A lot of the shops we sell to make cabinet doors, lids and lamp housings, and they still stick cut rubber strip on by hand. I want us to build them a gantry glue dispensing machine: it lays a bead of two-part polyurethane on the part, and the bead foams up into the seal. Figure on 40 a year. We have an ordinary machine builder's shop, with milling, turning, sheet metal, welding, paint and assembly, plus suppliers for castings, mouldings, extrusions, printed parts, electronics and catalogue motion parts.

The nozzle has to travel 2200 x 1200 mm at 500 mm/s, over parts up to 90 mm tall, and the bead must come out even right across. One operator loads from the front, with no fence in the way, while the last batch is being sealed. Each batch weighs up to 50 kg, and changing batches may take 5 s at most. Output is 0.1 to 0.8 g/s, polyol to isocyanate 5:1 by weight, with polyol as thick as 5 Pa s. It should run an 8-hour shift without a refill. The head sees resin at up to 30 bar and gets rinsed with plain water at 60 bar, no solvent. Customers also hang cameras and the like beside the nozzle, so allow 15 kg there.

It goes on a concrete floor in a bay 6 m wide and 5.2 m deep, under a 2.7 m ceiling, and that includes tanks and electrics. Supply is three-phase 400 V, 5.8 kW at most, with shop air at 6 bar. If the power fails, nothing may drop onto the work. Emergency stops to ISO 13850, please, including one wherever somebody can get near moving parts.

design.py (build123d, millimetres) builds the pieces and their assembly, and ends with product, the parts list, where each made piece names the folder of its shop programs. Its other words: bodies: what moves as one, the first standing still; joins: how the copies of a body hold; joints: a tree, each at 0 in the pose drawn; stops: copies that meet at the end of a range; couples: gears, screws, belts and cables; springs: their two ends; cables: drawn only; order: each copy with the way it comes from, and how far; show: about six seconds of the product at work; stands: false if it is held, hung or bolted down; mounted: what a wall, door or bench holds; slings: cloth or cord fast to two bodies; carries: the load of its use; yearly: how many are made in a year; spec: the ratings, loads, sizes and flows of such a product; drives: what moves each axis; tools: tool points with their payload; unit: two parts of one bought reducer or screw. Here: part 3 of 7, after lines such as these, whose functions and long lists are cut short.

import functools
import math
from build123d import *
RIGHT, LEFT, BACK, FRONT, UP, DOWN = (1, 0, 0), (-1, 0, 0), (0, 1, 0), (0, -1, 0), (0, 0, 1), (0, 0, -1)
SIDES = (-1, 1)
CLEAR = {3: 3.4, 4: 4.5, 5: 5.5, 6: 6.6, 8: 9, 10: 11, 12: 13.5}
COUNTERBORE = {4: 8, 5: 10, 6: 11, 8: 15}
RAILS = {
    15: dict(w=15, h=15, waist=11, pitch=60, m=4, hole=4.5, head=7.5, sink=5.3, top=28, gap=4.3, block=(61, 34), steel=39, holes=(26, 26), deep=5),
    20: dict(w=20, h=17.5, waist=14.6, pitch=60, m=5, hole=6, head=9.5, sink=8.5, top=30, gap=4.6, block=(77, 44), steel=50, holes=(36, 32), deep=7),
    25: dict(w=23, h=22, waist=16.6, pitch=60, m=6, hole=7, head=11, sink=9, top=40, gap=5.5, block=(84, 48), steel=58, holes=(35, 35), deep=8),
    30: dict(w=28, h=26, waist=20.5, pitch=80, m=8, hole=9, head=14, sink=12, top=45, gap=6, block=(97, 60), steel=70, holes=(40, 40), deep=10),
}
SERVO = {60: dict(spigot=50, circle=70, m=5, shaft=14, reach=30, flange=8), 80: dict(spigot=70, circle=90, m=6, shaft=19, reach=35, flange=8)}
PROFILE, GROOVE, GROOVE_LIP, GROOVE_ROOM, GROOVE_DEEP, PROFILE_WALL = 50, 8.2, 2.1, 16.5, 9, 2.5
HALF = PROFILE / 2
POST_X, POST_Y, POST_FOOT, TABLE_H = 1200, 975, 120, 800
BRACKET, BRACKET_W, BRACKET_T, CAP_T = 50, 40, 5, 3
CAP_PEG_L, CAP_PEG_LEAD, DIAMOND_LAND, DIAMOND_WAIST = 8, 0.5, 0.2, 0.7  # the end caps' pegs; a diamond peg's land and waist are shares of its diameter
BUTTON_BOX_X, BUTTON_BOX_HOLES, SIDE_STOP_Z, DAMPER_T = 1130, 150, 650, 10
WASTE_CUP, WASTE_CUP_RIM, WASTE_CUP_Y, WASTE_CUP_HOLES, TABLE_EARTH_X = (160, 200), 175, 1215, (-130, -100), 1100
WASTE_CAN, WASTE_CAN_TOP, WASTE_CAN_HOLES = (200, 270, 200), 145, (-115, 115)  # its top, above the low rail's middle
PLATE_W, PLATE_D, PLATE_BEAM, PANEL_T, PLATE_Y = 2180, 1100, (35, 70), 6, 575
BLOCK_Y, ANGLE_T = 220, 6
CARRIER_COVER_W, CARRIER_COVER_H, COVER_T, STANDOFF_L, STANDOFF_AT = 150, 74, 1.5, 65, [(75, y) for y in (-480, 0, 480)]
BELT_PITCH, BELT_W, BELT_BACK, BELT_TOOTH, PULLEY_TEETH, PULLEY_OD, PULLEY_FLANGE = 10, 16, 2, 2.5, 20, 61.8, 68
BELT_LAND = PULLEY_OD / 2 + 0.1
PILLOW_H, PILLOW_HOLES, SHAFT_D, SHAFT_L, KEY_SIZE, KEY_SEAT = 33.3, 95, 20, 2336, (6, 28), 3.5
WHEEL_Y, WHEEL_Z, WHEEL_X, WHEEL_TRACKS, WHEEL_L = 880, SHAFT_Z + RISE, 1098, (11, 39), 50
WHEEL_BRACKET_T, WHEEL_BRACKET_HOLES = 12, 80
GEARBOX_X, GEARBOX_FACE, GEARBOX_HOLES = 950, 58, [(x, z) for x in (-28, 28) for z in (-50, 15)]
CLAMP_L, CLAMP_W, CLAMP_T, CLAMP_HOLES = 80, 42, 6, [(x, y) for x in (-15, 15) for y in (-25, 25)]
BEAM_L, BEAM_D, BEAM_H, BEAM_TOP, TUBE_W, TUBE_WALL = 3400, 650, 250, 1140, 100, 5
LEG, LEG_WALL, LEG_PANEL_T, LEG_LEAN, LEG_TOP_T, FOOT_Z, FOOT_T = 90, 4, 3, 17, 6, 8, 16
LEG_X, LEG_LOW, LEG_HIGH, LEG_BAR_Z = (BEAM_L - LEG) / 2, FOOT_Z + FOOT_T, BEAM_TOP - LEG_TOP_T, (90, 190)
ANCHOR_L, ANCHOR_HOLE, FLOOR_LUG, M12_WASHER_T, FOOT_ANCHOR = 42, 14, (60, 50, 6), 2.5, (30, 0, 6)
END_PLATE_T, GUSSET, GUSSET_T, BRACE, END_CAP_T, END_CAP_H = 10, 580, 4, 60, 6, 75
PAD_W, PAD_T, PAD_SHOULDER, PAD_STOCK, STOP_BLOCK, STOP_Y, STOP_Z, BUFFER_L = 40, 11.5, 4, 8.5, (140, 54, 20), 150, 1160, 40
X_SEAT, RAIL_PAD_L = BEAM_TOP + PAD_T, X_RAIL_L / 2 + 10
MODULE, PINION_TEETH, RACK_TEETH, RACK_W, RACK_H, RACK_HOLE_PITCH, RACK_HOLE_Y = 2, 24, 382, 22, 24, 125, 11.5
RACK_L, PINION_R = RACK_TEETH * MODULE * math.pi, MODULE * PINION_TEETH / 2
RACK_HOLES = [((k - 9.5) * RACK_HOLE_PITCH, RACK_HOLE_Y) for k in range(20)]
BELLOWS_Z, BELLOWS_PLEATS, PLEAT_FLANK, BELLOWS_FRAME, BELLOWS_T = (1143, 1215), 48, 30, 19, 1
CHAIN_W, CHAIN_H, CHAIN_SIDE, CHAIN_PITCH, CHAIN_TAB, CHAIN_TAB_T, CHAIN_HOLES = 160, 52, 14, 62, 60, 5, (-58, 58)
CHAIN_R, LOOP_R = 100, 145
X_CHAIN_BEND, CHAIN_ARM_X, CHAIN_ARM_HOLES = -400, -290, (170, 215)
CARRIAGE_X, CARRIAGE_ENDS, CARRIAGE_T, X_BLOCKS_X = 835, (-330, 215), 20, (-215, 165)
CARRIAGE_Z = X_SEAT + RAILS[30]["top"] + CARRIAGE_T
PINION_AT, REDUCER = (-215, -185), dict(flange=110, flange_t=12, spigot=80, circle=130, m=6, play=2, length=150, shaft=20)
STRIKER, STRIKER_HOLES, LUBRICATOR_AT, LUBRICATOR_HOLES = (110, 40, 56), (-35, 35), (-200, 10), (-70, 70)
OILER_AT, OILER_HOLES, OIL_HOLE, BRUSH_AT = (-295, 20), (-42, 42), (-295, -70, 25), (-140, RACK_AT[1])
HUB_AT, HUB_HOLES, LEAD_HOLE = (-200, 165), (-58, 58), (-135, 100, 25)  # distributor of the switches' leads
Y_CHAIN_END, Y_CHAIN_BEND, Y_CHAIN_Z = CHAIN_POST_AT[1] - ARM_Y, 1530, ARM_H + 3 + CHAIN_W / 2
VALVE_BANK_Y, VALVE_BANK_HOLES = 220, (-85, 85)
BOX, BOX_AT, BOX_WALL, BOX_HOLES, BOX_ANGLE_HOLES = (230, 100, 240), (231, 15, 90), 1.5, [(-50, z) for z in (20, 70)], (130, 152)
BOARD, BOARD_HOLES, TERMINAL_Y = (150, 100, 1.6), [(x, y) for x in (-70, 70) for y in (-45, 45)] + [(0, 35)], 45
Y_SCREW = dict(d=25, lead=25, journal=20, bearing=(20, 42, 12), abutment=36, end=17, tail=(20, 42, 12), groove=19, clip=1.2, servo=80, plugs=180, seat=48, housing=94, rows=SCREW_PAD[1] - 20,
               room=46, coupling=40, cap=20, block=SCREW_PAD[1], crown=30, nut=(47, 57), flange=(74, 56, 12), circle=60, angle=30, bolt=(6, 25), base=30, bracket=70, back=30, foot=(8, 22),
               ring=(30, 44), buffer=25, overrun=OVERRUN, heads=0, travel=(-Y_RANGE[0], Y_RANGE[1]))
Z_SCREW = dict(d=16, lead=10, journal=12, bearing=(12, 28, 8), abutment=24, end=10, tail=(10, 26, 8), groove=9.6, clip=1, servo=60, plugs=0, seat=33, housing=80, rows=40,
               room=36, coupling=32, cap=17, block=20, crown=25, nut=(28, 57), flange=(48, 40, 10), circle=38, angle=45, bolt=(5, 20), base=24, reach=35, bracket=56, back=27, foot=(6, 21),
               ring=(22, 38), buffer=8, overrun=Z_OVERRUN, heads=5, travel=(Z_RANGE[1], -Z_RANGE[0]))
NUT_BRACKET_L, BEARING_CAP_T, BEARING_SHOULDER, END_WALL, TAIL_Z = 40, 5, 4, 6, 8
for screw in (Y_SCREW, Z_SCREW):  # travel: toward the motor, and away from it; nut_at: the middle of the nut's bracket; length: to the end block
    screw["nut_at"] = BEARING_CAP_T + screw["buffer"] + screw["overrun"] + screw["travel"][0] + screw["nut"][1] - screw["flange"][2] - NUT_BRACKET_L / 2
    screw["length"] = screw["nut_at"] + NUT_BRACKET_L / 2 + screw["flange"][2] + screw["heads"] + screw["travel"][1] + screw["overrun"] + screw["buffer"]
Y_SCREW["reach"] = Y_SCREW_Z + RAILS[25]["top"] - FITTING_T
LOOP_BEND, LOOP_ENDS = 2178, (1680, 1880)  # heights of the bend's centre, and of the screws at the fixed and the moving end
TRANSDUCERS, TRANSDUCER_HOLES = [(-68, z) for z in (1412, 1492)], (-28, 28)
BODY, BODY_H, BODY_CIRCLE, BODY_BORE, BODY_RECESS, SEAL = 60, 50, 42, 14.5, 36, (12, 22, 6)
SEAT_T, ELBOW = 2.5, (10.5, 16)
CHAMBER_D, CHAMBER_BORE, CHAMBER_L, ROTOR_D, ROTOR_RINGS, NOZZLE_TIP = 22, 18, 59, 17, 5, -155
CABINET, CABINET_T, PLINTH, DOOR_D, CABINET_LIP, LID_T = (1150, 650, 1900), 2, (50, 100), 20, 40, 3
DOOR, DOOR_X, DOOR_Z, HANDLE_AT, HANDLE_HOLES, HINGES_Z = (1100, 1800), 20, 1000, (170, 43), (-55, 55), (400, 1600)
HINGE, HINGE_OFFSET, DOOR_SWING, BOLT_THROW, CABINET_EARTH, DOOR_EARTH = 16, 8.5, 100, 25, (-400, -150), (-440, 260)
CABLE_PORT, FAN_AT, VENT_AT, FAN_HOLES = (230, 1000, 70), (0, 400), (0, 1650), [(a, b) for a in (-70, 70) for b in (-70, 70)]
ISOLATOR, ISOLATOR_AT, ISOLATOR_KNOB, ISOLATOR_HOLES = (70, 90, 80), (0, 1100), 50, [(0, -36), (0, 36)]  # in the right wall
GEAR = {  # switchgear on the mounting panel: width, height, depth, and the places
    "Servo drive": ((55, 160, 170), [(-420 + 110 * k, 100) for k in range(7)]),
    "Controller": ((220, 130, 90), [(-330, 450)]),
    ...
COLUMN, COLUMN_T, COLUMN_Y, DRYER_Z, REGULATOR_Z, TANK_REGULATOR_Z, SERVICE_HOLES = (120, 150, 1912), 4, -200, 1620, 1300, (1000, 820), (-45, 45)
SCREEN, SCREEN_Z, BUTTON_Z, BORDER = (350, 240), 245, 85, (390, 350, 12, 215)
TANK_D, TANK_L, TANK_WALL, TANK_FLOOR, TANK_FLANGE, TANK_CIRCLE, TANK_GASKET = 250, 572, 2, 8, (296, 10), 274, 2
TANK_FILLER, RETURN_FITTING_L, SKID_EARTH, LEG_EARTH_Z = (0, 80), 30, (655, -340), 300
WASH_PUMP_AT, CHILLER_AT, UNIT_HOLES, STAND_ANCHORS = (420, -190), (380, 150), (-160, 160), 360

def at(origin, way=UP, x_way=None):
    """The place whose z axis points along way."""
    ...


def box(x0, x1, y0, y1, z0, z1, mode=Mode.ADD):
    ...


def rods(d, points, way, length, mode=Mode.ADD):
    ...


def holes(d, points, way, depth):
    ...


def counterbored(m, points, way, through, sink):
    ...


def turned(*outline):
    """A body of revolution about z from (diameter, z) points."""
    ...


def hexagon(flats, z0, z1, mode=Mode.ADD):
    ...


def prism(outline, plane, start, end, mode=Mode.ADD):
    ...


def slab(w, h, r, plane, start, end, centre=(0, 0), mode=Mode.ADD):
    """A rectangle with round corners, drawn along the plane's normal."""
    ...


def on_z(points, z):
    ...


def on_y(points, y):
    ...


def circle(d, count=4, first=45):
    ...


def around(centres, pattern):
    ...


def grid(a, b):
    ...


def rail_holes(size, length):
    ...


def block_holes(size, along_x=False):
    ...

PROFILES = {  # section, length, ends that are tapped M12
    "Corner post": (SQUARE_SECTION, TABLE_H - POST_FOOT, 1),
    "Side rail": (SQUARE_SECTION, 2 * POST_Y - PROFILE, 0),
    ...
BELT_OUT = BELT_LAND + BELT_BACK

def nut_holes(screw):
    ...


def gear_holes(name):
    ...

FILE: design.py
def keyed_bore(d, z0, z1):
    """A bore along z with a DIN 6885 keyway toward x."""
    holes(d, [(0, 0, z0)], UP, z1 - z0)
    box(0, d / 2 + 2.8, -KEY_SIZE[0] / 2, KEY_SIZE[0] / 2, z0, z1, Mode.SUBTRACT)


def solid_of(*outline):
    with BuildPart() as part:
        turned(*outline)
    return part.part


def fitting(m, thread, flats, length, bore=None):
    """A hose fitting: its thread points to -z."""
    with BuildPart() as part:
        rods(m, [(0, 0, 0)], DOWN, thread)
        hexagon(flats, 0, length / 2)
        rods(flats - 1, [(0, 0, 0)], UP, length)
        holes(bore or m / 2.5, [(0, 0, -thread)], UP, thread + length)
    return part.part


# ---------------------------------------------------------------- bought units: guides, gearing and motors

def rail_outline(size, play):
    r = RAILS[size]
    w, n, h = r["w"] / 2 + play, r["waist"] / 2 + play, r["h"]
    half = [(w, -play), (w, 0.45 * h), (n, 0.58 * h), (n, 0.68 * h), (w, 0.8 * h), (w, 0.95 * h + play), (w - 0.05 * h, h + play)]
    return [*half, *[(-y, z) for y, z in half[::-1]]]


def rail(size, length):
    r = RAILS[size]
    with BuildPart() as bar:
        prism(rail_outline(size, 0), Plane.YZ, -length / 2, length / 2)
        with Locations(*[(x, 0, r["h"]) for x in rail_holes(size, length)]):
            CounterBoreHole(r["hole"] / 2, r["head"] / 2, r["sink"], r["h"])
    return bar.part


def rail_block(size):
    r = RAILS[size]
    length, w = r["block"]
    with BuildPart() as block:
        box(-r["steel"] / 2, r["steel"] / 2, -w / 2, w / 2, r["gap"], r["top"])
        box(-length / 2, length / 2, 0.5 - w / 2, w / 2 - 0.5, r["gap"], r["top"] - 1.5)  # end caps with the wipers
        prism(rail_outline(size, 0.05), Plane.YZ, -length / 2, length / 2, Mode.SUBTRACT)
        holes(r["m"], on_z(block_holes(size, True), r["top"]), DOWN, r["deep"])
    return block.part


PRESSURE_ANGLE, BACKLASH = math.radians(20), 0.1


def make_rack():
    pitch, lean = MODULE * math.pi, math.tan(PRESSURE_ANGLE)
    flank = [(pitch / 4 - BACKLASH + lean * y, y) for y in (1.25 * MODULE, -MODULE)]
    tooth = [(-flank[0][0], flank[0][1]), (-flank[1][0], flank[1][1]), flank[1], flank[0]]
    teeth = [((k + 0.5) * pitch - RACK_L / 2 + x, y) for k in range(RACK_TEETH) for x, y in tooth]
    with BuildPart() as rack:
        prism([*teeth, (teeth[-1][0], RACK_W - MODULE), (teeth[0][0], RACK_W - MODULE)], Plane.XY, 0, RACK_H)
        counterbored(6, on_z(RACK_HOLES, RACK_H), DOWN, RACK_H, 7)
    return rack.part


PINION_Z, PINION_FACE, PINION_L = -63, 22, 36


def make_pinion():
    base = PINION_R * math.cos(PRESSURE_ANGLE)

    def half_angle(r):
        slant = math.acos(base / max(r, base))
        return (math.pi / 2 / PINION_TEETH) + math.tan(PRESSURE_ANGLE) - PRESSURE_ANGLE - math.tan(slant) + slant

    radii = [PINION_R + MODULE * k for k in (-1.25, -0.7, -0.35, 0, 0.35, 0.7, 1)]
    tooth = [(r, -half_angle(r)) for r in radii] + [(r, half_angle(r)) for r in radii[::-1]]
    outline = [(r * math.cos(a + k * math.tau / PINION_TEETH), r * math.sin(a + k * math.tau / PINION_TEETH)) for k in range(PINION_TEETH) for r, a in tooth]
    with BuildPart() as pinion:
        prism(outline, Plane.XY, 0, PINION_FACE)
        rods(38, [(0, 0, 0)], UP, PINION_L)
        keyed_bore(REDUCER["shaft"], 0, PINION_L)
    return pinion.part


REDUCER_NECK, HUB_L, HUB_SEAT = 53, 13, 3.5
REDUCER_CLAMP = (13.5, HUB_SEAT, REDUCER["length"] - 6 - HUB_L / 2)


def slit_hub(seat):
    """The slit toward x, and the hole of the M3 screw across it."""
    x, y, z = seat
    box(0, 3 * x, -0.5, 0.5, z - HUB_L / 2, z + HUB_L / 2, Mode.SUBTRACT)
    holes(3, [seat], FRONT, 3 * x)
    holes(CLEAR[3], [seat], FRONT, y)
    holes(6, [seat], BACK, 3 * x)


def make_reducer_flange():
    """Its screws go in from above, clear of the motor, so that the backlash is set with the carriage on its rails."""
    with BuildPart() as flange:
        slab(REDUCER["flange"], REDUCER["flange"], 8, Plane.XY, 0, REDUCER["flange_t"])
        rods(REDUCER["spigot"], [(0, 0, -4)], UP, REDUCER_NECK + 4)
        holes(25.1, [(0, 0, -4)], UP, REDUCER_NECK + 4)
        holes(REDUCER["m"] + REDUCER["play"], on_z(circle(REDUCER["circle"]), 0), UP, REDUCER["flange_t"])
    return flange.part


def make_reducer_case():
    servo, top = SERVO[80], REDUCER["length"]
    with BuildPart() as case:
        rods(80, [(0, 0, REDUCER_NECK)], UP, top - REDUCER_NECK)
        slab(80, 80, 6, Plane.XY, top - 40, top)
        holes(60.4, [(0, 0, REDUCER_NECK)], UP, 40.4)
        holes(36.1, [(0, 0, top)], DOWN, top - REDUCER_NECK)
        holes(servo["spigot"], [(0, 0, top)], DOWN, 4)
        holes(servo["m"], on_z(circle(servo["circle"]), top), DOWN, 14)
        holes(7, [REDUCER_CLAMP], BACK, 40)  # the key reaches the hub's screw here
    return case.part


def make_reducer_output():
    d, carrier = REDUCER["shaft"], REDUCER_NECK + 0.2
    with BuildPart() as shaft:
        turned((0, PINION_Z + 0.5), (d, PINION_Z + 0.5), (d, PINION_Z + PINION_L), (25, PINION_Z + PINION_L), (25, carrier), (60, carrier), (60, carrier + 40), (12.4, carrier + 40), (12.4, carrier + 15), (0, carrier + 15))
        box(0, d / 2 + 2.5, -KEY_SIZE[0] / 2, KEY_SIZE[0] / 2, PINION_Z + 3, PINION_Z + 3 + KEY_SIZE[1])
        holes(6, [(0, 0, PINION_Z)], UP, 16)
    return shaft.part


def make_reducer_input():
    low, top, servo = REDUCER_NECK + 41, REDUCER["length"] - 6, SERVO[80]
    floor = REDUCER["length"] - servo["reach"] - 1
    with BuildPart() as hub:  # with the sun gear
        turned((0, low - 25), (12, low - 25), (12, low), (36, low), (36, top), (servo["shaft"], top), (servo["shaft"], floor), (0, floor))
        slit_hub(REDUCER_CLAMP)
    return hub.part


SERVOS = {"X servo": (80, 188), "Y servo": (80, 122), "Z servo": (60, 150), "Mixer servo": (60, 150), "Pump gearmotor": (60, 200)}  # flange, length


def servo_case(name):
    """The shaft points to z; the plugs for power and encoder stand on the x side."""
    size, length = SERVOS[name]
    s, half = SERVO[size], size / 2
    with BuildPart() as case:
        slab(size, size, 4, Plane.XY, 24 - length, 0)
        slab(size - 4, size - 4, 10, Plane.XY, -length, 24 - length)  # encoder cap
        for x, y in circle(s["circle"]):
            box(x - math.copysign(s["m"] + 0.5, x), 2 * x, y - math.copysign(s["m"] + 0.5, y), 2 * y, -length, -s["flange"], Mode.SUBTRACT)
        rods(s["spigot"], [(0, 0, 0)], UP, 3)
        for z in (4 - length, 30 - length):
            box(half - 3, half + 13, -10, 10, z, z + 18)
        holes(CLEAR[s["m"]], on_z(circle(s["circle"]), 0), DOWN, s["flange"])
        holes(s["shaft"] + 0.1, [(0, 0, 3)], DOWN, 20)
        holes(half + 0.4, [(0, 0, -14.8)], DOWN, 60.4)
    return case.part


def servo_shaft(name):
    size = SERVOS[name][0]
    d, reach = SERVO[size]["shaft"], SERVO[size]["reach"]
    return solid_of((0, -75), (size / 2, -75), (size / 2, -15), (d, -15), (d, reach - 0.5), (d - 1, reach), (0, reach))


def coupling(name):
    """A bellows coupling with two clamping hubs."""
    outer, length, bore, other, step = COUPLINGS[name]
    with BuildPart() as part:
        turned((bore, 0), (outer, 0), (outer, HUB_L), (outer - 5, HUB_L), (outer - 5, length - HUB_L), (outer, length - HUB_L), (outer, length), (other, length), (other, step), (bore, step))
        for seat in hub_screws(name):
            slit_hub(seat)
    return part.part


LOCKNUT_L = 11


def bearings_end(screw):
    return -2 * screw["bearing"][2]


def ball_screw(screw):
    d, length, low = screw["d"], screw["length"] + TAIL_Z, bearings_end(screw) - LOCKNUT_L - 1
    tail, _, width = screw["tail"]
    clip, slot = length + width, screw["clip"] + 0.1
    return solid_of((0, low - 20), (screw["end"], low - 20), (screw["end"], low), (screw["journal"], low), (screw["journal"], 0), (d, 0), (d, length), (tail, length),
                    (tail, clip), (screw["groove"], clip), (screw["groove"], clip + slot), (tail, clip + slot), (tail, clip + 3), (0, clip + 3))


def circlip(screw):
    """DIN 471; its eyes are left off"""
    d, t = screw["groove"], screw["clip"]
    with BuildPart() as clip:
        turned((d, 0), (d + 4, 0), (d + 4, t), (d, t))
        box(0, d, -1, 1, 0, t, Mode.SUBTRACT)
    return clip.part


def ball_nut(screw):
    """The origin lies in the flange's seat."""
    (d, length), (flange, flats, t) = screw["nut"], screw["flange"]
    with BuildPart() as part:
        rods(flange, [(0, 0, 0)], UP, t)
        box(-flange, flange, -flats / 2, flats / 2, 0, t, Mode.INTERSECT)
        rods(d, [(0, 0, 0)], DOWN, length - t)
        holes(screw["d"] + 0.1, [(0, 0, t)], DOWN, length)
        holes(CLEAR[screw["bolt"][0]], on_z(nut_holes(screw), 0), UP, t)
    return part.part


def locknut(screw):
    """Four slots take a socket from the motor's side; its locking screws, which are reached from there too, are left off"""
    d = screw["journal"]
    with BuildPart() as part:
        turned((d, 0), (d + 4, 0), (d + 4, 1), (d + 10, 1), (d + 10, LOCKNUT_L), (d, LOCKNUT_L))
        with PolarLocations(d / 2 + 5, 4):
            Box(4, 4, 2 * LOCKNUT_L, mode=Mode.SUBTRACT)
    return part.part


COUPLINGS = {  # diameter, length, the two bores, and where they meet
    **{f"{axis} coupling": (screw["coupling"], screw["housing"] + bearings_end(screw) - 24, screw["end"], SERVO[screw["servo"]]["shaft"], 18) for axis, screw in zip("YZ", (Y_SCREW, Z_SCREW))},
    "Pump coupling": (32, 46, 12, SERVO[60]["shaft"], 23),
    "Mixer coupling": (30, 39, 8, SERVO[60]["shaft"], 19),
}


def hub_screws(name):
    outer, length, _, other, _ = COUPLINGS[name]
    return [((outer + other) / 4, HUB_SEAT, z) for z in (HUB_L / 2, length - HUB_L / 2)]


def toothed(z0, z1):
    """The rim of a T10 pulley."""
    r = PULLEY_OD / 2
    with BuildSketch(Plane.XY.offset(z0)) as rim:
        Circle(r)
        with PolarLocations(0, PULLEY_TEETH):
            Polygon((r + 1, -3.5), (r + 1, 3.5), (r - BELT_TOOTH - 0.1, 1.9), (r - BELT_TOOTH - 0.1, -1.9), align=None, mode=Mode.SUBTRACT)
    extrude(rim.sketch, amount=z1 - z0)


TRACK, PULLEY_HUB, SLEEVE_Z = BELT_W + 3, 12, (11.5, POST_X - HALF - WHEEL_BRACKET_T - WHEEL_X)


def make_belt_wheel():
    """Two tracks; it runs on its own bearings."""
    with BuildPart() as wheel:
        edges = [0, *[z + s * TRACK / 2 for z in WHEEL_TRACKS for s in SIDES], WHEEL_L]
        for z0, z1 in zip(edges[::2], edges[1::2]):
            rods(PULLEY_FLANGE, [(0, 0, z0)], UP, z1 - z0)
        for z in WHEEL_TRACKS:
            toothed(z - TRACK / 2, z + TRACK / 2)
        holes(20.1, [(0, 0, 0)], UP, WHEEL_L)
        holes(26, [(0, 0, 0)], UP, SLEEVE_Z[0] + 2.1)
    return wheel.part


def make_wheel_sleeve():
    low, top = SLEEVE_Z
    return solid_of((10.5, low), (24, low), (24, low + 2), (20, low + 2), (20, WHEEL_L + 0.1), (26, WHEEL_L + 0.1), (26, top), (10.5, top))


PULLEY_SCREW, INSERT_SCREW = (22.5, 0, -PULLEY_HUB / 2), (0, -15, 13.5)  # the tops of their set screws; the pulley's bears on its key


def make_drive_pulley():
    with BuildPart() as pulley:
        rods(44, [(0, 0, -PULLEY_HUB)], UP, PULLEY_HUB)
        rods(PULLEY_FLANGE - 2, [(0, 0, 0), (0, 0, TRACK + 1.5)], UP, 1.5)
        toothed(1.5, TRACK + 1.5)
        keyed_bore(SHAFT_D, -PULLEY_HUB, TRACK + 3)
        holes(6, [PULLEY_SCREW], LEFT, 12)
    return pulley.part


def belt(span):
    """A T10 belt round two pulleys, at the origin and span further along x."""
    tooth = [(-2.65, 0), (-1.7, -BELT_TOOTH), (1.7, -BELT_TOOTH), (2.65, 0)]
    inside = []
    for centre, way in ((0, 1), (span, -1)):
        for k in range(PULLEY_TEETH // 2):  # round the pulley, then along the run that leaves it
            place = Pos(centre, 0) * Rot(Z=90 * way + 360 * k / PULLEY_TEETH)
            inside += [(place * Pos(BELT_LAND + r, u)).position for u, r in tooth]
        inside += [Vector(centre + way * (BELT_PITCH * k + u), -way * (BELT_LAND + r)) for k in range(round(span / BELT_PITCH)) for u, r in tooth]
    with BuildPart() as loop:
        with BuildSketch():
            with Locations((span / 2, 0)):
                SlotCenterToCenter(span, 2 * BELT_OUT)
            Polygon(*inside, align=None, mode=Mode.SUBTRACT)
        extrude(amount=BELT_W / 2, both=True)
    return loop.part


def make_clamp_plate():
    """Its teeth, which mesh with the belt's, are left off"""
    gap = BELT_BACK + BELT_TOOTH
    with BuildPart() as plate:
        box(-CLAMP_W / 2, CLAMP_W / 2, -CLAMP_L / 2, CLAMP_L / 2, 0, gap + CLAMP_T)
        box(-BELT_W / 2 - 0.5, BELT_W / 2 + 0.5, -CLAMP_L / 2, CLAMP_L / 2, 0, gap, Mode.SUBTRACT)
        holes(CLEAR[5], on_z(CLAMP_HOLES, 0), UP, gap + CLAMP_T)
    return plate.part


PILLOW_FOOT = 14


def make_pillow_block():
    """UCP204, hanging: the shaft runs along z and the foot lies toward y."""
    with BuildPart() as block:
        box(-63.5, 63.5, PILLOW_H - PILLOW_FOOT, PILLOW_H, -19, 19)
        rods(64, [(0, 0, -10.5)], UP, 21)
        box(-32, 32, 0, PILLOW_H, -10.5, 10.5)
        holes(29.1, [(0, 0, -19)], UP, 38)
        holes(36.2, [(0, 0, -5.1)], UP, 10.2)
        holes(13, [(s * PILLOW_HOLES / 2, PILLOW_H, 0) for s in SIDES], FRONT, PILLOW_FOOT)
    return block.part


def make_pillow_insert():
    with BuildPart() as insert:
        turned((SHAFT_D, -12.7), (29, -12.7), (29, -5), (36, -5), (36, 5), (29, 5), (29, 18.3), (SHAFT_D, 18.3))
        holes(5, [INSERT_SCREW], BACK, 7)
    return insert.part


def make_shuttle_gearmotor():
    """A worm gear with a hollow shaft along x; its servo points to the back."""
    with BuildPart() as case:
        slab(GEARBOX_FACE + 50, 120, 8, Plane.YZ, -39, 39, centre=((50 - GEARBOX_FACE) / 2, -15))
        slab(60, 60, 6, Plane.XZ, -200, -50, centre=(0, -40))
        box(-10, 10, 150, 195, -10, 3)
        holes(35.1, [(-39, 0, 0)], RIGHT, 78)
        holes(60.4, [(-10.2, 0, 0)], RIGHT, 20.4)
        holes(6, on_y(GEARBOX_HOLES, -GEARBOX_FACE), BACK, 12)
    return case.part


def make_shuttle_gear_hub():
    with BuildPart() as hub:
        turned((0, -40), (35, -40), (35, -10), (60, -10), (60, 10), (35, 10), (35, 40), (0, 40))
        keyed_bore(SHAFT_D, -40, 40)
    return hub.part


PUMP_CASING, PUMP_SHAFT = 22, (12, 44)


def relief_port(side):
    return (0, side * 30, -PUMP_CASING / 2)


def gear_pump(cavity, side):
    """Casing with its ports toward x and the relief valve's seat to one side, cavity plate, cover, and the packing gland."""
    with BuildPart() as pump:
        slab(60, 60, 4, Plane.XY, -PUMP_CASING, 0)
        turned((0, 20), (34, 20), (34, 8), (SERVO[60]["spigot"], 8), (SERVO[60]["spigot"], 0), (56, 0), (56, -PUMP_CASING), (58, -PUMP_CASING), (58, -PUMP_CASING - cavity),
               (56, -PUMP_CASING - cavity), (56, -44 - cavity), (0, -44 - cavity))
        rods(14, [(30, y, -PUMP_CASING / 2) for y in (-12, 12)], RIGHT, 16)
        holes(CLEAR[5], on_z(circle(SERVO[60]["circle"]), 0), DOWN, PUMP_CASING)
        holes(10, [relief_port(side)], (0, -side, 0), 10)
        holes(PUMP_SHAFT[0] + 0.1, [(0, 0, 20)], DOWN, 55)
        holes(20.2, [(0, 0, 0.1 - PUMP_CASING)], DOWN, 4.2)
    return pump.part


def make_pump_shaft():
    d, reach = PUMP_SHAFT
    return solid_of((0, -34), (d, -34), (d, -PUMP_CASING - 4), (20, -PUMP_CASING - 4), (20, -PUMP_CASING), (d, -PUMP_CASING), (d, reach), (0, reach))

# ---------------------------------------------------------------- bought units: covers, chains, fittings and electrics

CHAINS = {  # radius; the straight lengths of the fixed and the moving run; the side of each end's plate (1 outside)
    "X chain": (CHAIN_R, (-X_CHAIN_BEND, CARRIAGE_X + CHAIN_ARM_X - CHAIN_TAB / 2 - X_CHAIN_BEND), (1, 1)),
    "Y chain": (CHAIN_R, (Y_CHAIN_BEND - Y_CHAIN_END - CHAIN_TAB / 2,) * 2, (1, -1)),
    "Z chain": (LOOP_R, tuple(LOOP_BEND - z - CHAIN_TAB / 2 for z in LOOP_ENDS), (-1, -1)),
}


def cable_chain(name):
    """The bend lies round the origin, the fixed run at -y and the moving run at y; both point along x."""
    r, runs, faces = CHAINS[name]
    half, inside, count = CHAIN_H / 2, CHAIN_W / 2 - CHAIN_SIDE, round(math.pi * r / CHAIN_PITCH)
    pins = [Location((x, s * r)) for s, run in zip(SIDES, runs) for x in range(0, int(run) - 10, CHAIN_PITCH)]
    pins += [Rot(Z=90 + 180 * k / count) * Pos(r, 0) * Rot(Z=90) for k in range(1, count)]
    links = [Location((x, s * r)) for s, run in zip(SIDES, runs) for x in range(CHAIN_PITCH // 2, int(run) - 10, CHAIN_PITCH)]
    links += [Rot(Z=90 + 180 * (k + 0.5) / count) * Pos(r, 0) * Rot(Z=90) for k in range(count)]
    with BuildPart() as chain:
        with BuildSketch(Plane.XY.offset(inside), Plane.XY.offset(-CHAIN_W / 2)):  # the two bands of side links
            Circle(r + half)
            Circle(r - half, mode=Mode.SUBTRACT)
            Rectangle(2 * r, 4 * r, align=(Align.MIN, Align.CENTER), mode=Mode.SUBTRACT)
            for s, run in zip(SIDES, runs):
                with Locations((0, s * r)):
                    Rectangle(run + CHAIN_TAB, CHAIN_H, align=(Align.MIN, Align.CENTER))
            with Locations(*[place * Pos(0, s * half) for place in pins for s in SIDES]):
                Rectangle(4, 20, mode=Mode.SUBTRACT)
        extrude(amount=CHAIN_SIDE)
        with Locations(*[place * Pos(0, s * (half - 4)) for place in links for s in SIDES]):
            Box(24, 5, 2 * inside)
        holes(13, [(place * Pos(0, 0, CHAIN_W / 2)).position for place in pins], DOWN, 2)
        holes(13, [(place * Pos(0, 0, -CHAIN_W / 2)).position for place in pins], UP, 2)
        for s, run, face in zip(SIDES, runs, faces):
            y = s * (r + face * half)
            box(run, run + CHAIN_TAB, y, y - s * face * CHAIN_TAB_T, -inside, inside)
            holes(CLEAR[6], [(run + CHAIN_TAB / 2, y, z) for z in CHAIN_HOLES], (0, -s * face, 0), CHAIN_TAB_T)
    return chain.part


def bellows_length(side):
    return BEAM_L / 2 - END_CAP_T - side * (CARRIAGE_X + CARRIAGE_ENDS[side > 0])


def bellows(side):
    """A pleated hood along x, with a frame at each end: 100 long when shut, 2750 when drawn out."""
    length, (low, top) = bellows_length(side), BELLOWS_Z

    def hood(inset, t):
        y, z = BEAM_D / 2 - inset, top - low - inset
        return [(-y, 0), (-y, z), (y, z), (y, 0), (y - t, 0), (y - t, z - t), (t - y, z - t), (t - y, 0)]

    step = (length - 4) / (2 * BELLOWS_PLEATS)
    depth = math.sqrt(PLEAT_FLANK**2 - step**2)
    with BuildPart() as cover:
        for k in range(2 * BELLOWS_PLEATS + 1):
            with BuildSketch(Plane.YZ.offset(2 + k * step)):
                Polygon(*hood(depth * (k % 2), BELLOWS_T), align=None)
        loft(ruled=True)
        for x in (0, length - 2):
            prism(hood(0, BELLOWS_FRAME), Plane.YZ, x, x + 2)
    return cover.part


def make_corner_bracket():
    """Its legs lie on z = 0 and on x = 0."""
    t, half = BRACKET_T, BRACKET_W / 2
    with BuildPart() as bracket:
        prism([(0, 0), (BRACKET, 0), (BRACKET, t), (t, BRACKET), (0, BRACKET)], Plane.XZ, -half, half)
        box(t, BRACKET, 3 - half, half - 3, t, BRACKET, Mode.SUBTRACT)
        holes(CLEAR[6], [(HALF, 0, 0)], UP, t)
        holes(CLEAR[6], [(0, 0, HALF)], RIGHT, t)
    return bracket.part


def profile_cap(section, hole=0):
    """The pegs' ribs, which grip the core hole, are left off"""
    w, h, bore = section
    with BuildPart() as cap:
        slab(w, h, 2, Plane.XY, 0, CAP_T)
        if hole:
            holes(hole, [(0, 0, 0)], UP, CAP_T)
        else:
            rods(bore, [(0, y, 0) for y in ([0] if w == h else [-h / 4, h / 4])], DOWN, CAP_PEG_L)
        if w != h:  # the round peg locates the cap; the other is a diamond, free along the line of the core holes, and keeps it from turning
            chamfer(cap.edges().group_by(Axis.Z)[0], CAP_PEG_LEAD)
            relief = [(-1, DIAMOND_LAND), (0, DIAMOND_WAIST), (1, DIAMOND_LAND), (1, 2), (-1, 2)]
            for s in SIDES:
                prism([(u * bore / 2, h / 4 + s * v * bore / 2) for u, v in relief], Plane.XY, -CAP_PEG_L, 0, Mode.SUBTRACT)
    return cap.part


FOOT_STUD = (30, 150)


def make_foot_base():
    x, y, z = FOOT_ANCHOR
    with BuildPart() as base:
        turned((0, 0), (100, 0), (100, 8), (92, 12), (30, 19), (16, 19), (16, 8), (0, 8))
        holes(CLEAR[8], [(x, y, 0)], UP, z)
        holes(COUNTERBORE[8], [FOOT_ANCHOR], UP, 19)
    return base.part


def make_concrete_screw():
    """The 65 that lie in the floor are left off"""
    with BuildPart() as screw:
        turned((0, -FOOT_ANCHOR[2]), (8, -FOOT_ANCHOR[2]), (8, 0), (14, 0), (14, 3), (10, 5), (0, 5))
        hexagon(5, 2, 5, Mode.SUBTRACT)
    return screw.part


def make_anchor_rod():
    """The 110 that lie in the floor are left off"""
    return solid_of((0, 0), (12, 0), (12, ANCHOR_L - 1), (10, ANCHOR_L), (0, ANCHOR_L))


def make_foot_stud():
    with BuildPart() as stud:
        turned((0, 8), (16, 8), (16, 21), (12, 21), (12, FOOT_STUD[1]), (0, FOOT_STUD[1]))
        hexagon(17, 21, FOOT_STUD[0])
    return stud.part


def make_standoff():
    with BuildPart() as post:
        hexagon(8, 0, STANDOFF_L)
        rods(5, [(0, 0, 0)], DOWN, ANGLE_T)
        holes(5, [(0, 0, STANDOFF_L)], DOWN, 12)
    return post.part


def make_edge_band():
    with BuildPart() as band:
        box(2 - PLATE_W / 2, PLATE_W / 2 - 2, 0, 1, 0, PANEL_T)
    return band.part


SWITCH_L, LONG_SWITCH_L, DAMPER_L = 45, 55, 115


def lugged(w, h, d, places, m):
    """A closed unit standing on z = 0, on a foot plate with screw holes."""
    x, y = (max(abs(p[k]) for p in places) + m + 1 for k in (0, 1))
    slab(w, h, min(4, w / 6), Plane.XY, 0, d)
    box(-x, x, -y, y, 0, LUG_T)
    holes(CLEAR[m], on_z(places, 0), UP, LUG_T)


LUG_T = 3


def switchgear(name):
    (w, h, d), _ = GEAR[name]
    with BuildPart() as unit:
        lugged(w, h, d, gear_holes(name), 4)
        for s in SIDES:  # terminals
            box(4 - w / 2, w / 2 - 4, s * (h / 2 - 4), s * (h / 2 - 16), d, d + 8)
    return unit.part


def make_isolator():
    """Its face lies on z = 0; the knob stands out through the wall."""
    w, h, d = ISOLATOR
    with BuildPart() as switch:
        slab(w, h, 4, Plane.XY, -d, 0)
        rods(ISOLATOR_KNOB, [(0, 0, 0)], UP, 14)
        slab(12, ISOLATOR_KNOB - 4, 3, Plane.XY, 14, 34)
        holes(4, on_z(ISOLATOR_HOLES, 0), DOWN, 12)
    return switch.part


BUSHES = (25, 40, 70)


def cable_bush(d):
    return solid_of((d - 6, -8), (d - 1, -8), (d + 0.3, -6), (d + 0.3, 0), (d + 12, 0), (d + 10, 3), (d - 6, 3))


def make_lubricator():
    with BuildPart() as unit:
        lugged(100, 120, 110, [(0, y) for y in LUBRICATOR_HOLES], 6)
        rods(96, [(0, 0, 110)], UP, 200)
    return unit.part


def oiler(m, along_x):
    """A bar with a metering unit for each outlet."""
    with BuildPart() as bar:
        lugged(*(66, 24)[:: 1 if along_x else -1], 20, [(u, 0) if along_x else (0, u) for u in OILER_HOLES], m)
    return bar.part


def make_rack_brush():
    """Hangs under the carriage, and wipes oil over the tops of the rack's teeth."""
    tip = X_SEAT + RACK_H + 0.3 - CARRIAGE_Z + CARRIAGE_T
    with BuildPart() as brush:
        turned((0, tip), (16, tip), (12, -6), (10, -6), (10, 12), (0, 12))
        hexagon(14, -6, 0)
    return brush.part


def make_return_valve():
    with BuildPart() as valve:
        lugged(40, 44, 48, [(0, z) for z in TRANSDUCER_HOLES], 5)
        rods(30, [(20, 0, 26)], RIGHT, 22)  # the air pilot
    return valve.part


def relief_valve(m, thread, length):
    with BuildPart() as valve:
        turned((0, -thread), (m, -thread), (m, 0), (16, 0), (16, length - 5), (10, length - 5), (10, length), (0, length))
        hexagon(17, 0, 8)
    return valve.part


def make_air_check_valve():
    """An elbow: the tube comes from y."""
    z, reach = ELBOW
    with BuildPart() as valve:
        turned((0, -7), (8, -7), (8, 0), (12, 0), (12, 16), (0, 16))
        hexagon(13, 0, 5)
        rods(10, [(0, 0, z)], BACK, reach)
        holes(3.2, [(0, 0, -7)], UP, 7 + z + 2)
        holes(3, [(0, 0, z)], BACK, reach)
    return valve.part


def make_tank_fitting():
    with BuildPart() as valve:
        add(fitting(12, 9, 19, 45))
        rods(10, [(0, -5, 32)], FRONT, 12)
        box(-4, 4, -17, -20, 26, 70)  # its lever
    return valve.part


def make_tank_gauge():
    with BuildPart() as gauge:
        turned((0, -9), (12, -9), (12, 8), (50, 8), (50, 34), (44, 34), (44, 32), (0, 32))
        hexagon(14, 0, 8)
    return gauge.part


def make_stop_station():
    with BuildPart() as unit:
        lugged(130, 68, 55, [(s * BUTTON_BOX_HOLES / 2, 0) for s in SIDES], 6)
        turned((0, 55), (26, 55), (26, 70), (40, 70), (40, 78), (28, 84), (0, 84))
    return unit.part


def make_valve_bank():
    """Four solenoid valves on a manifold."""
    with BuildPart() as bank:
        lugged(150, 110, 30, [(x, 0) for x in VALVE_BANK_HOLES], 6)
        with Locations((0, 0, 50)):
            with GridLocations(24, 1, 4, 1):
                Box(20, 100, 40)
    return bank.part


def make_transducer():
    with BuildPart() as block:
        lugged(40, 44, 48, [(0, z) for z in TRANSDUCER_HOLES], 5)
    return block.part


def make_button_box():
    with BuildPart() as unit:
        lugged(130, 68, 55, [(s * BUTTON_BOX_HOLES / 2, 0) for s in SIDES], 6)
        rods(28, [(s * 30, 0, 55) for s in SIDES], UP, 12)
        with BuildSketch(Plane.XY.offset(30)):  # the lid's seam
            Rectangle(132, 70)
            RectangleRounded(128, 66, 3, mode=Mode.SUBTRACT)
        extrude(amount=1, mode=Mode.SUBTRACT)
    return unit.part


def make_air_dryer():
    with BuildPart() as dryer:
        lugged(40, 70, 14, [(0, z) for z in SERVICE_HOLES], 4)
        rods(44, [(0, -245, 34)], BACK, 490)
        for y in (-245, 225):  # its end blocks
            slab(52, 60, 6, Plane.XZ, -y - 20, -y, centre=(0, 30))
        holes(12, [(0, z, LUG_T) for z in SERVICE_HOLES], UP, 60)
    return dryer.part


def make_air_regulator():
    with BuildPart() as unit:
        lugged(64, 70, 64, [(0, z) for z in SERVICE_HOLES], 4)
        rods(36, [(0, -70, 42)], BACK, 135)
        holes(12, [(0, z, LUG_T) for z in SERVICE_HOLES], UP, 64)
    return unit.part


def make_wash_pump():
    with BuildPart() as pump:
        lugged(280, 130, 40, [(x, 0) for x in UNIT_HOLES], 6)
        rods(160, [(-140, 0, 112)], RIGHT, 200)
        box(60, 140, -55, 55, 40, 170)
    return pump.part


def make_temperature_unit():
    with BuildPart() as unit:
        lugged(290, 360, 520, [(x, 0) for x in UNIT_HOLES], 6)
        with Locations((0, -180, 200)):
            with Locations(*[(0, 0, 24 * k) for k in range(10)]):
                Box(220, 6, 10, mode=Mode.SUBTRACT)
    return unit.part


def fan_frame(depth):
    with BuildPart() as frame:
        slab(160, 160, 8, Plane.XY, 0, depth)
        with Locations((0, 0, depth)):
            with GridLocations(1, 13, 1, 9):
                Box(120, 7, 2 * depth, mode=Mode.SUBTRACT)
        holes(4, on_z(FAN_HOLES, 0), UP, 10)
    return frame.part


def make_door_handle():
    with BuildPart() as handle:
        slab(34, 145, 6, Plane.XY, 0, 12)
        slab(18, 120, 5, Plane.XY, 12, 26, centre=(0, 5))
        rods(30, [(0, -45, 12)], UP, 22)
        rods(10, [(0, 0, 0)], DOWN, 14)
        holes(5, [(0, z, 0) for z in HANDLE_HOLES], UP, 10)
    return handle.part


BOLT_AT = DOOR_D + 6.3  # behind the door's inner face


def make_door_lock():
    """Lies on the door's inner face; the handle's spindle works its bolt."""
    with BuildPart() as case:
        box(-20, 310, -20, 20, 0, 38)
        holes(10.1, [(0, 0, 0)], UP, 13)
        holes(12.1, [(310, 0, BOLT_AT)], LEFT, 240)
        holes(18.2, [(206, 0, BOLT_AT)], LEFT, 6 + BOLT_THROW)
    return case.part


def make_door_bolt():
    """Shoots 20 behind the shell's lip."""
    with BuildPart() as bolt:
        rods(12, [(100, 0, BOLT_AT)], RIGHT, 265)
        rods(18, [(200, 0, BOLT_AT)], RIGHT, 6)
    return bolt.part


def make_hinge_pin():
    """The fixed half, with the dog that stops the door."""
    with BuildPart() as half:
        rods(HINGE, [(0, 0, 0)], DOWN, 50)
        rods(HINGE / 2, [(0, 0, 0)], UP, 35)
        box(-4, 4, 0, HINGE_OFFSET, -50, 0)
        box(-28, 4, HINGE_OFFSET - 3, HINGE_OFFSET, -50, 0)
        box(0, 7.5, -1, 1, 0, 4)
    return half.part


def make_hinge_leaf():
    with BuildPart() as half:
        rods(HINGE, [(0, 0, 0)], UP, 50)
        box(0, HINGE_OFFSET, -7, 7, 5, 50)
        holes(HINGE / 2 + 0.1, [(0, 0, 0)], UP, 36)
        prism([(0, 0), (3, -1), (12, -1), (12, 12), *[(Rot(Z=DOOR_SWING) * Pos(r, 1)).position for r in (12, 3)]], Plane.XY, 0, 4.2, Mode.SUBTRACT)
    return half.part


EARTH_H = 14


def make_earth_stud():
    """With its washers, cable lug and nut."""
    with BuildPart() as stud:
        rods(14, [(0, 0, 0)], UP, 5)
        hexagon(10, 5, 10)
        rods(6, [(0, 0, 0)], UP, EARTH_H)
    return stud.part


def make_waste_cup():
    """The nozzle dips through the hole in its splash lid, and the floor drains to a hose; its holder lies on y = 0."""
    (d, h), rim = WASTE_CUP, WASTE_CUP_RIM
    with BuildPart() as cup:
        box(WASTE_CUP_HOLES[0] - 15, HALF, 0, LUG_T, -HALF, HALF)
        rods(d, [(0, d / 2 + 2, rim)], DOWN, h)
        rods(25, [(0, d / 2 + 2, rim)], DOWN, h + 25)
        holes(d - 4, [(0, d / 2 + 2, rim - 2)], DOWN, h - 4)
        holes(50, [(0, d / 2 + 2, rim)], DOWN, 2)
        holes(19, [(0, d / 2 + 2, rim)], DOWN, h + 25)
        holes(CLEAR[6], [(x, 0, 0) for x in WASTE_CUP_HOLES], BACK, LUG_T)
    return cup.part


def make_waste_can():
    """Its holder lies on y = 0, and its neck under the cup."""
    (w, d, h), top = WASTE_CAN, WASTE_CAN_TOP
    middle, neck = (0, d / 2 + 2), (0, WASTE_CUP_Y - POST_Y - HALF, top - 2)
    with BuildPart() as can:
        box(WASTE_CAN_HOLES[0] - 15, WASTE_CAN_HOLES[1] + 15, 0, LUG_T, -HALF, HALF)
        slab(w, d, 30, Plane.XY, top - h, top, middle)
        rods(60, [neck], UP, 27)
        slab(w - 4, d - 4, 28, Plane.XY, top - h + 2, top - 2, middle, Mode.SUBTRACT)
        holes(48, [neck], UP, 27)
        holes(CLEAR[6], [(x, 0, 0) for x in WASTE_CAN_HOLES], BACK, LUG_T)
    return can.part


def make_filler_plug():
    with BuildPart() as plug:
        turned((0, -10), (26, -10), (26, 0), (31, 0), (31, 4), (0, 4))
        hexagon(24, 4, 14)
    return plug.part


def make_eye_bolt():
    with BuildPart() as eye:
        turned((0, -20), (12, -20), (12, 0), (30, 0), (28, 8), (0, 8))
        with Locations(at((0, 0, 28), BACK)):
            Torus(21, 6)
    return eye.part


BOX_BOSS, BOX_PORTS = 14, [(x, BOX[1] / 2) for x in (-48, -16, 16, 48)]


def make_junction_box():
    """Open toward -y; the origin lies in the middle of its mouth."""
    w, d, h = BOX
    with BuildPart() as shell:
        slab(w, h, 5, Plane.XZ, -d, 0)
        slab(w - 2 * BOX_WALL, h - 2 * BOX_WALL, 3.5, Plane.XZ, BOX_WALL - d, 0, mode=Mode.SUBTRACT)
        rods(14, on_y(grid(w - 16, h - 16), 0), BACK, 14)
        holes(4, on_y(grid(w - 16, h - 16), 0), BACK, 12)
        rods(7, on_y(around([(0, -45)], BOARD_HOLES), d - BOX_WALL), FRONT, BOX_BOSS)
        holes(3, on_y(around([(0, -45)], BOARD_HOLES), d - BOX_WALL - BOX_BOSS), BACK, 10)
        holes(CLEAR[6], on_y(BOX_HOLES, d), FRONT, BOX_WALL)
        rods(28, on_z(BOX_PORTS, h / 2), DOWN, 9)
        holes(20, on_z(BOX_PORTS, h / 2), DOWN, 9)
    return shell.part


def make_junction_lid():
    w, _, h = BOX
    with BuildPart() as lid:
        slab(w, h, 5, Plane.XZ, 0, 2)
        holes(CLEAR[4], on_y(grid(w - 16, h - 16), 0), FRONT, 2)
    return lid.part


def make_screen_case():
    w, h = SCREEN
    with BuildPart() as case:
        slab(w, h, 6, Plane.XY, -8, 0)
        slab(w - 38, h - 38, 3, Plane.XY, 0, 45)
        box(28 - w / 2, w / 2 - 28, 30 - h / 2, h / 2 - 22, -8, -6, Mode.SUBTRACT)
        holes(4, on_z(grid(w - 14, h - 14), 0), DOWN, 6)
    return case.part


def make_screen_glass():
    w, h = SCREEN
    with BuildPart() as glass:
        box(28 - w / 2, w / 2 - 28, 30 - h / 2, h / 2 - 22, -7.5, -6)
    return glass.part


def make_console_border():
    w, h, band, _ = BORDER
    with BuildPart() as border:
        slab(w, h, 4, Plane.XY, -3, 0)
        slab(w - 2 * band, h - 2 * band, 2, Plane.XY, -3, 0, mode=Mode.SUBTRACT)
    return border.part


def button(d=24, high=11):
    """A 22 mm control; it faces -z."""
    return solid_of((0, 18), (22, 18), (22, 0), (29, 0), (29, -8), (d, -8), (d, 2 - high), (d - 4, -high), (0, -high))


def make_emergency_stop():
    return solid_of((0, 18), (22, 18), (22, 0), (44, 0), (44, -3), (26, -3), (26, -18), (40, -18), (40, -26), (28, -32), (0, -33))


def make_contact_block():
    with BuildPart() as block:
        slab(30, 40, 3, Plane.XY, 0, 45)
        holes(22, [(0, 0, 0)], UP, 17)
    return block.part


STIRRER_L = 520


def make_stirrer_motor():
    return solid_of((12.1, -14), (20, -14), (20, 0), (56, 0), (56, 60), (76, 60), (76, 150), (40, 170), (0, 170), (0, 50.2), (30.4, 50.2), (30.4, 19.8), (12.1, 19.8))


def make_stirrer_shaft():
    return solid_of((0, -STIRRER_L), (12, -STIRRER_L), (12, 20), (30, 20), (30, 50), (0, 50))


def make_stirrer_paddle():
    with BuildPart() as paddle:
        box(-90, 90, -1.5, 1.5, -10, 25)
        rods(24, [(0, 0, -10)], UP, 35)
        holes(12, [(0, 0, 0)], UP, 25)
    return paddle.part


def make_tank_gasket():
    """2.4 thick; the lid's screws squeeze it by a sixth."""
    low, high = -0.2, TANK_GASKET + 0.2
    with BuildPart() as gasket:
        turned((TANK_D - 10, low), (TANK_FLANGE[0], low), (TANK_FLANGE[0], high), (TANK_D - 10, high))
        holes(CLEAR[8], on_z(circle(TANK_CIRCLE, 6, 0), low), UP, high - low)
    return gasket.part


def make_nozzle():
    """M6, with a needle of 1.5 bore; the origin lies in its shoulder."""
    length = -NOZZLE_TIP - BODY_RECESS - CHAMBER_L
    with BuildPart() as nozzle:
        turned((0, 7), (6, 7), (6, 0), (9, 0), (9, -8), (3, -16), (3, -length), (0, -length))
        hexagon(10, -7, 0)
        holes(1.5, [(0, 0, 7)], DOWN, length + 7)
    return nozzle.part


def proximity_switch(length):
    """M12 x 1; its face lies at the origin."""
    return solid_of((0, 0), (12, 0), (12, length - 6), (9, length - 6), (9, length), (0, length))


def make_sensor_hub():
    with BuildPart() as hub:
        lugged(50, 100, 24, [(0, y) for y in HUB_HOLES], 6)
    return hub.part


def make_shock_absorber():
    """M14 x 1.5; its button lies at the origin."""
    return solid_of((0, 0), (12, 0), (12, 8), (5, 8), (5, 10), (14, 10), (14, DAMPER_L - 15), (12, DAMPER_L - 15), (12, DAMPER_L), (0, DAMPER_L))


def make_x_buffer():
    return solid_of((0, -15), (8, -15), (8, 0), (40, 0), (40, BUFFER_L - 4), (32, BUFFER_L), (0, BUFFER_L))


def make_tank_probe():
    return solid_of((0, -450), (8, -450), (8, -10), (12, -10), (12, 0), (22, 0), (22, 55), (0, 55))


# ---------------------------------------------------------------- where each copy goes, in the order of assembly

# Every screw on a part that moves or shakes goes in with medium threadlocker; taper and M5 fittings with thread sealant.
PLACES, BODIES, JOINS, HOSTS, FASTENERS = {}, {}, [], [], {}
STANDARDS = {"Screw": "ISO4762", "Button screw": "ISO7380", "Countersunk screw": "ISO10642", "Set screw": "ISO4026", "Bolt": "ISO4017"}
LENGTHS, WASHER_T, M8_WASHER_T = (8, 10, 12, 14, 16, 20, 25, 30, 35, 40, 90), 3, 1.6


def join(how, *pairs):
    JOINS.extend([a, b, how] for a, b in pairs)


class Bench:
    """A run of assembly steps. Places and ways are given in its frame; a way points to where a piece comes from."""

    def __init__(self, body, frame=Location()):
        self.body, self.frame, self.steps = body, frame, []

    def within(self, place, body=None):
        """The same run of steps, in another frame."""
        other = Bench(body or self.body, self.frame * place)
        other.steps = self.steps
        return other

    def aside(self, place=Location(), body=None):
        """A new run of steps, for a group."""
        return Bench(body or self.body, self.frame * place)

    def point(self, p):
        return [round(v, 3) for v in (self.frame * Pos(*p)).position]

    def way(self, w):
        return [round(v, 6) + 0.0 for v in ((self.frame * Pos(*w)).position - self.frame.position).normalized()]

    def copies(self, piece, places, body=None):
        places, known = places if isinstance(places, list) else [places], PLACES.setdefault(piece, [])
        names = [f"{piece}-{len(known) + k + 1}" for k in range(len(places))]
        known.extend(self.frame * place for place in places)
        BODIES.setdefault(body or self.body, []).extend(names)
        return names

    def step(self, names, way, travel, then=()):
        """then: further moves, for a piece that can't leave in a straight line."""
        if way is None:
            self.steps.append({"put": names, "in_place": "wound"})
        elif then:
            moves = [Vector(way).normalized() * travel, *map(Vector, then)]
            self.steps.append({"put": names, "path": [[round(v * move.length, 3) for v in self.way(move)] for move in moves]})
        else:
            self.steps.append({"put": names, "from": self.way(way), "travel": travel} if self.steps else {"put": names})
        return list(names)

    def put(self, piece, places=Location(), way=UP, travel=60, body=None, then=()):
        """Gives the copy's name, or the names if there are several places."""
        names = self.step(self.copies(piece, places, body), way, travel, then)
        return names if isinstance(places, list) else names[0]

    def unit(self, parts, place, way, travel):
        """The (piece, body) parts of one bought unit, together."""
        return self.step([self.copies(piece, place, body)[0] for piece, body in parts], way, travel)

    def fit(self, name, group, way=UP, travel=60, then=()):
        self.steps.append({"group": name, "steps": group.steps})
        if len(self.steps) == 1:
            self.steps.append({"put": ["@" + name]})
        else:
            self.step(["@" + name], way, travel, then)

    def screws(self, m, length, points, way, kind="Screw", body=None, then=()):
        name = f"{kind} M{m}x{length}"
        FASTENERS[name] = (kind, m, length)
        return self.put(name, [at(p, way) for p in points], way, length + 2, body, then)

    def profile(self, piece, start, along, way, x_way=None, travel=60):
        """A profile, with the hammer nuts that slide in from its end before it is put."""
        group = self.aside()
        name = group.put(piece, at(start, along, x_way))
        HOSTS.append((PLACES[piece][-1], PROFILES[piece], group))
        self.fit(name.lower(), group, way, travel)
        return name

    def groove_screws(self, m, grip, points, way, kind="Screw", then=()):
        """Screws through grip of metal into hammer nuts; the points lie on the profiles' faces."""
        for p in points:
            seat = Vector(self.point(p)) - Vector(self.way(way)) * GROOVE_LIP
            for place, ((w, h, _), length, _), group in HOSTS:
                x, y, z = (place.inverse() * Pos(seat)).position
                if abs(x) < w / 2 and abs(y) < h / 2 and 0 < z < length:
                    along = Plane(place).z_dir
                    if len(group.steps) == 1:
                        group.steps.append({"put": [], "from": [round(v, 6) + 0.0 for v in along], "travel": length + 10})
                    group.steps[1]["put"] += Bench(group.body).copies(f"Hammer nut M{m}", at(seat, self.way(way), along))
        length = next(n for n in LENGTHS if n >= grip + 6.5)
        return self.screws(m, length, [Vector(p) + Vector(way) * grip for p in points], way, kind, then=then)

    def bracket(self, corner, a, b):
        """A corner bracket whose legs point along a and b."""
        open_side, side = Vector(a) + Vector(b), Vector(a).cross(Vector(b))
        side *= math.copysign(70, side.dot(Vector(corner)) + 1e-3)
        self.put("Corner bracket", at(corner, b, a), open_side, 30, then=[side])
        for along, out in ((a, b), (b, a)):
            self.groove_screws(6, BRACKET_T, [Vector(corner) + Vector(along) * HALF], out, then=[open_side * 20, side])

    def rail(self, piece, size, length, place, screw, every=1):
        """A rail, screwed into threads, or into hammer nuts if no screw length is given."""
        bench, r = self.within(place), RAILS[size]
        name = bench.put(piece)
        seats = [(x, 0) for x in rail_holes(size, length)[::every]]
        if screw:
            bench.screws(r["m"], screw, on_z(seats, r["h"] - r["sink"]), UP)
        else:
            bench.groove_screws(r["m"], r["h"] - r["sink"], on_z(seats, 0), UP)
        return name

    def blocks(self, size, length, place, spots, body):
        for x in sorted(spots):
            self.within(place).put(f"Block {size}", Pos(x, 0, 0), RIGHT, length / 2 - x + RAILS[size]["block"][0] / 2 + 2, body)

    def bearing(self, name, place, way, travel, turning):
        return self.unit([(f"{name} inner ring", turning), (f"{name} outer ring", None)], place, way, travel)

    def switches(self, piece, faces, way, nut_at):
        """Sensors that are screwed in from behind, and their lock nuts."""
        places = [at(p, way) for p in faces]
        self.put(piece, places, way)
        self.put("Sensor nut", [place * Pos(0, 0, nut_at) for place in places], way, 30)

    def bush(self, d, host, place, way, then=()):
        join("press", (host, self.put(f"Cable bush {d}", at(place, way), way, 15, then=then)))

    def earth(self, host, place, way):
        join("weld", (self.put("Earth stud", at(place, way), way, 20), host))

    def anchors(self, points, grip):
        """Rods that are bonded into the floor through the holes, once the piece stands."""
        self.put("Anchor rod", [Pos(x, y, 0) for x, y in points], UP, ANCHOR_L)
        self.put("Washer M12", [Pos(x, y, grip) for x, y in points], UP, ANCHOR_L)
        self.put("Nut M12", [Pos(x, y, grip + M12_WASHER_T) for x, y in points], UP, ANCHOR_L)

    def lugs(self, hosts, places):
        """Gives the places of the anchors."""
        join("weld", *zip(hosts, self.put("Floor lug", places, DOWN, 7)))
        return [tuple(place.position)[:2] for place in places]

    def clamp(self, name, place, turning):
        """A coupling's screws, through the key holes of its housing."""
        self.within(place, turning).screws(3, 10, hub_screws(name), BACK, then=[(0, 50, 0)])

    def coupling(self, name, place, way, travel, turning):
        group = self.aside(place, turning)
        clutch = group.put(name)
        group.screws(3, 10, hub_screws(name), BACK)
        self.fit(clutch.lower(), group, way, travel)
        return clutch

    def servo(self, name, place, turning, screw):
        """Its shaft points to the place's z; gives the case and the shaft."""
        bench, s = self.within(place), SERVO[SERVOS[name][0]]
        parts = bench.unit([(name, None), (f"{name} shaft", turning)], Location(), DOWN, s["reach"] + 5)
        bench.screws(s["m"], screw, on_z(circle(s["circle"]), -s["flange"]), DOWN)
        return parts


def across(x, y=0, z=0):
    """For plates drawn with x to the back and y up."""
    return at((x, y, z), RIGHT, BACK)


LEG_EARTH = (LEG_X + 20 + LEG_PANEL_T / 2, 0, LEG_EARTH_Z)
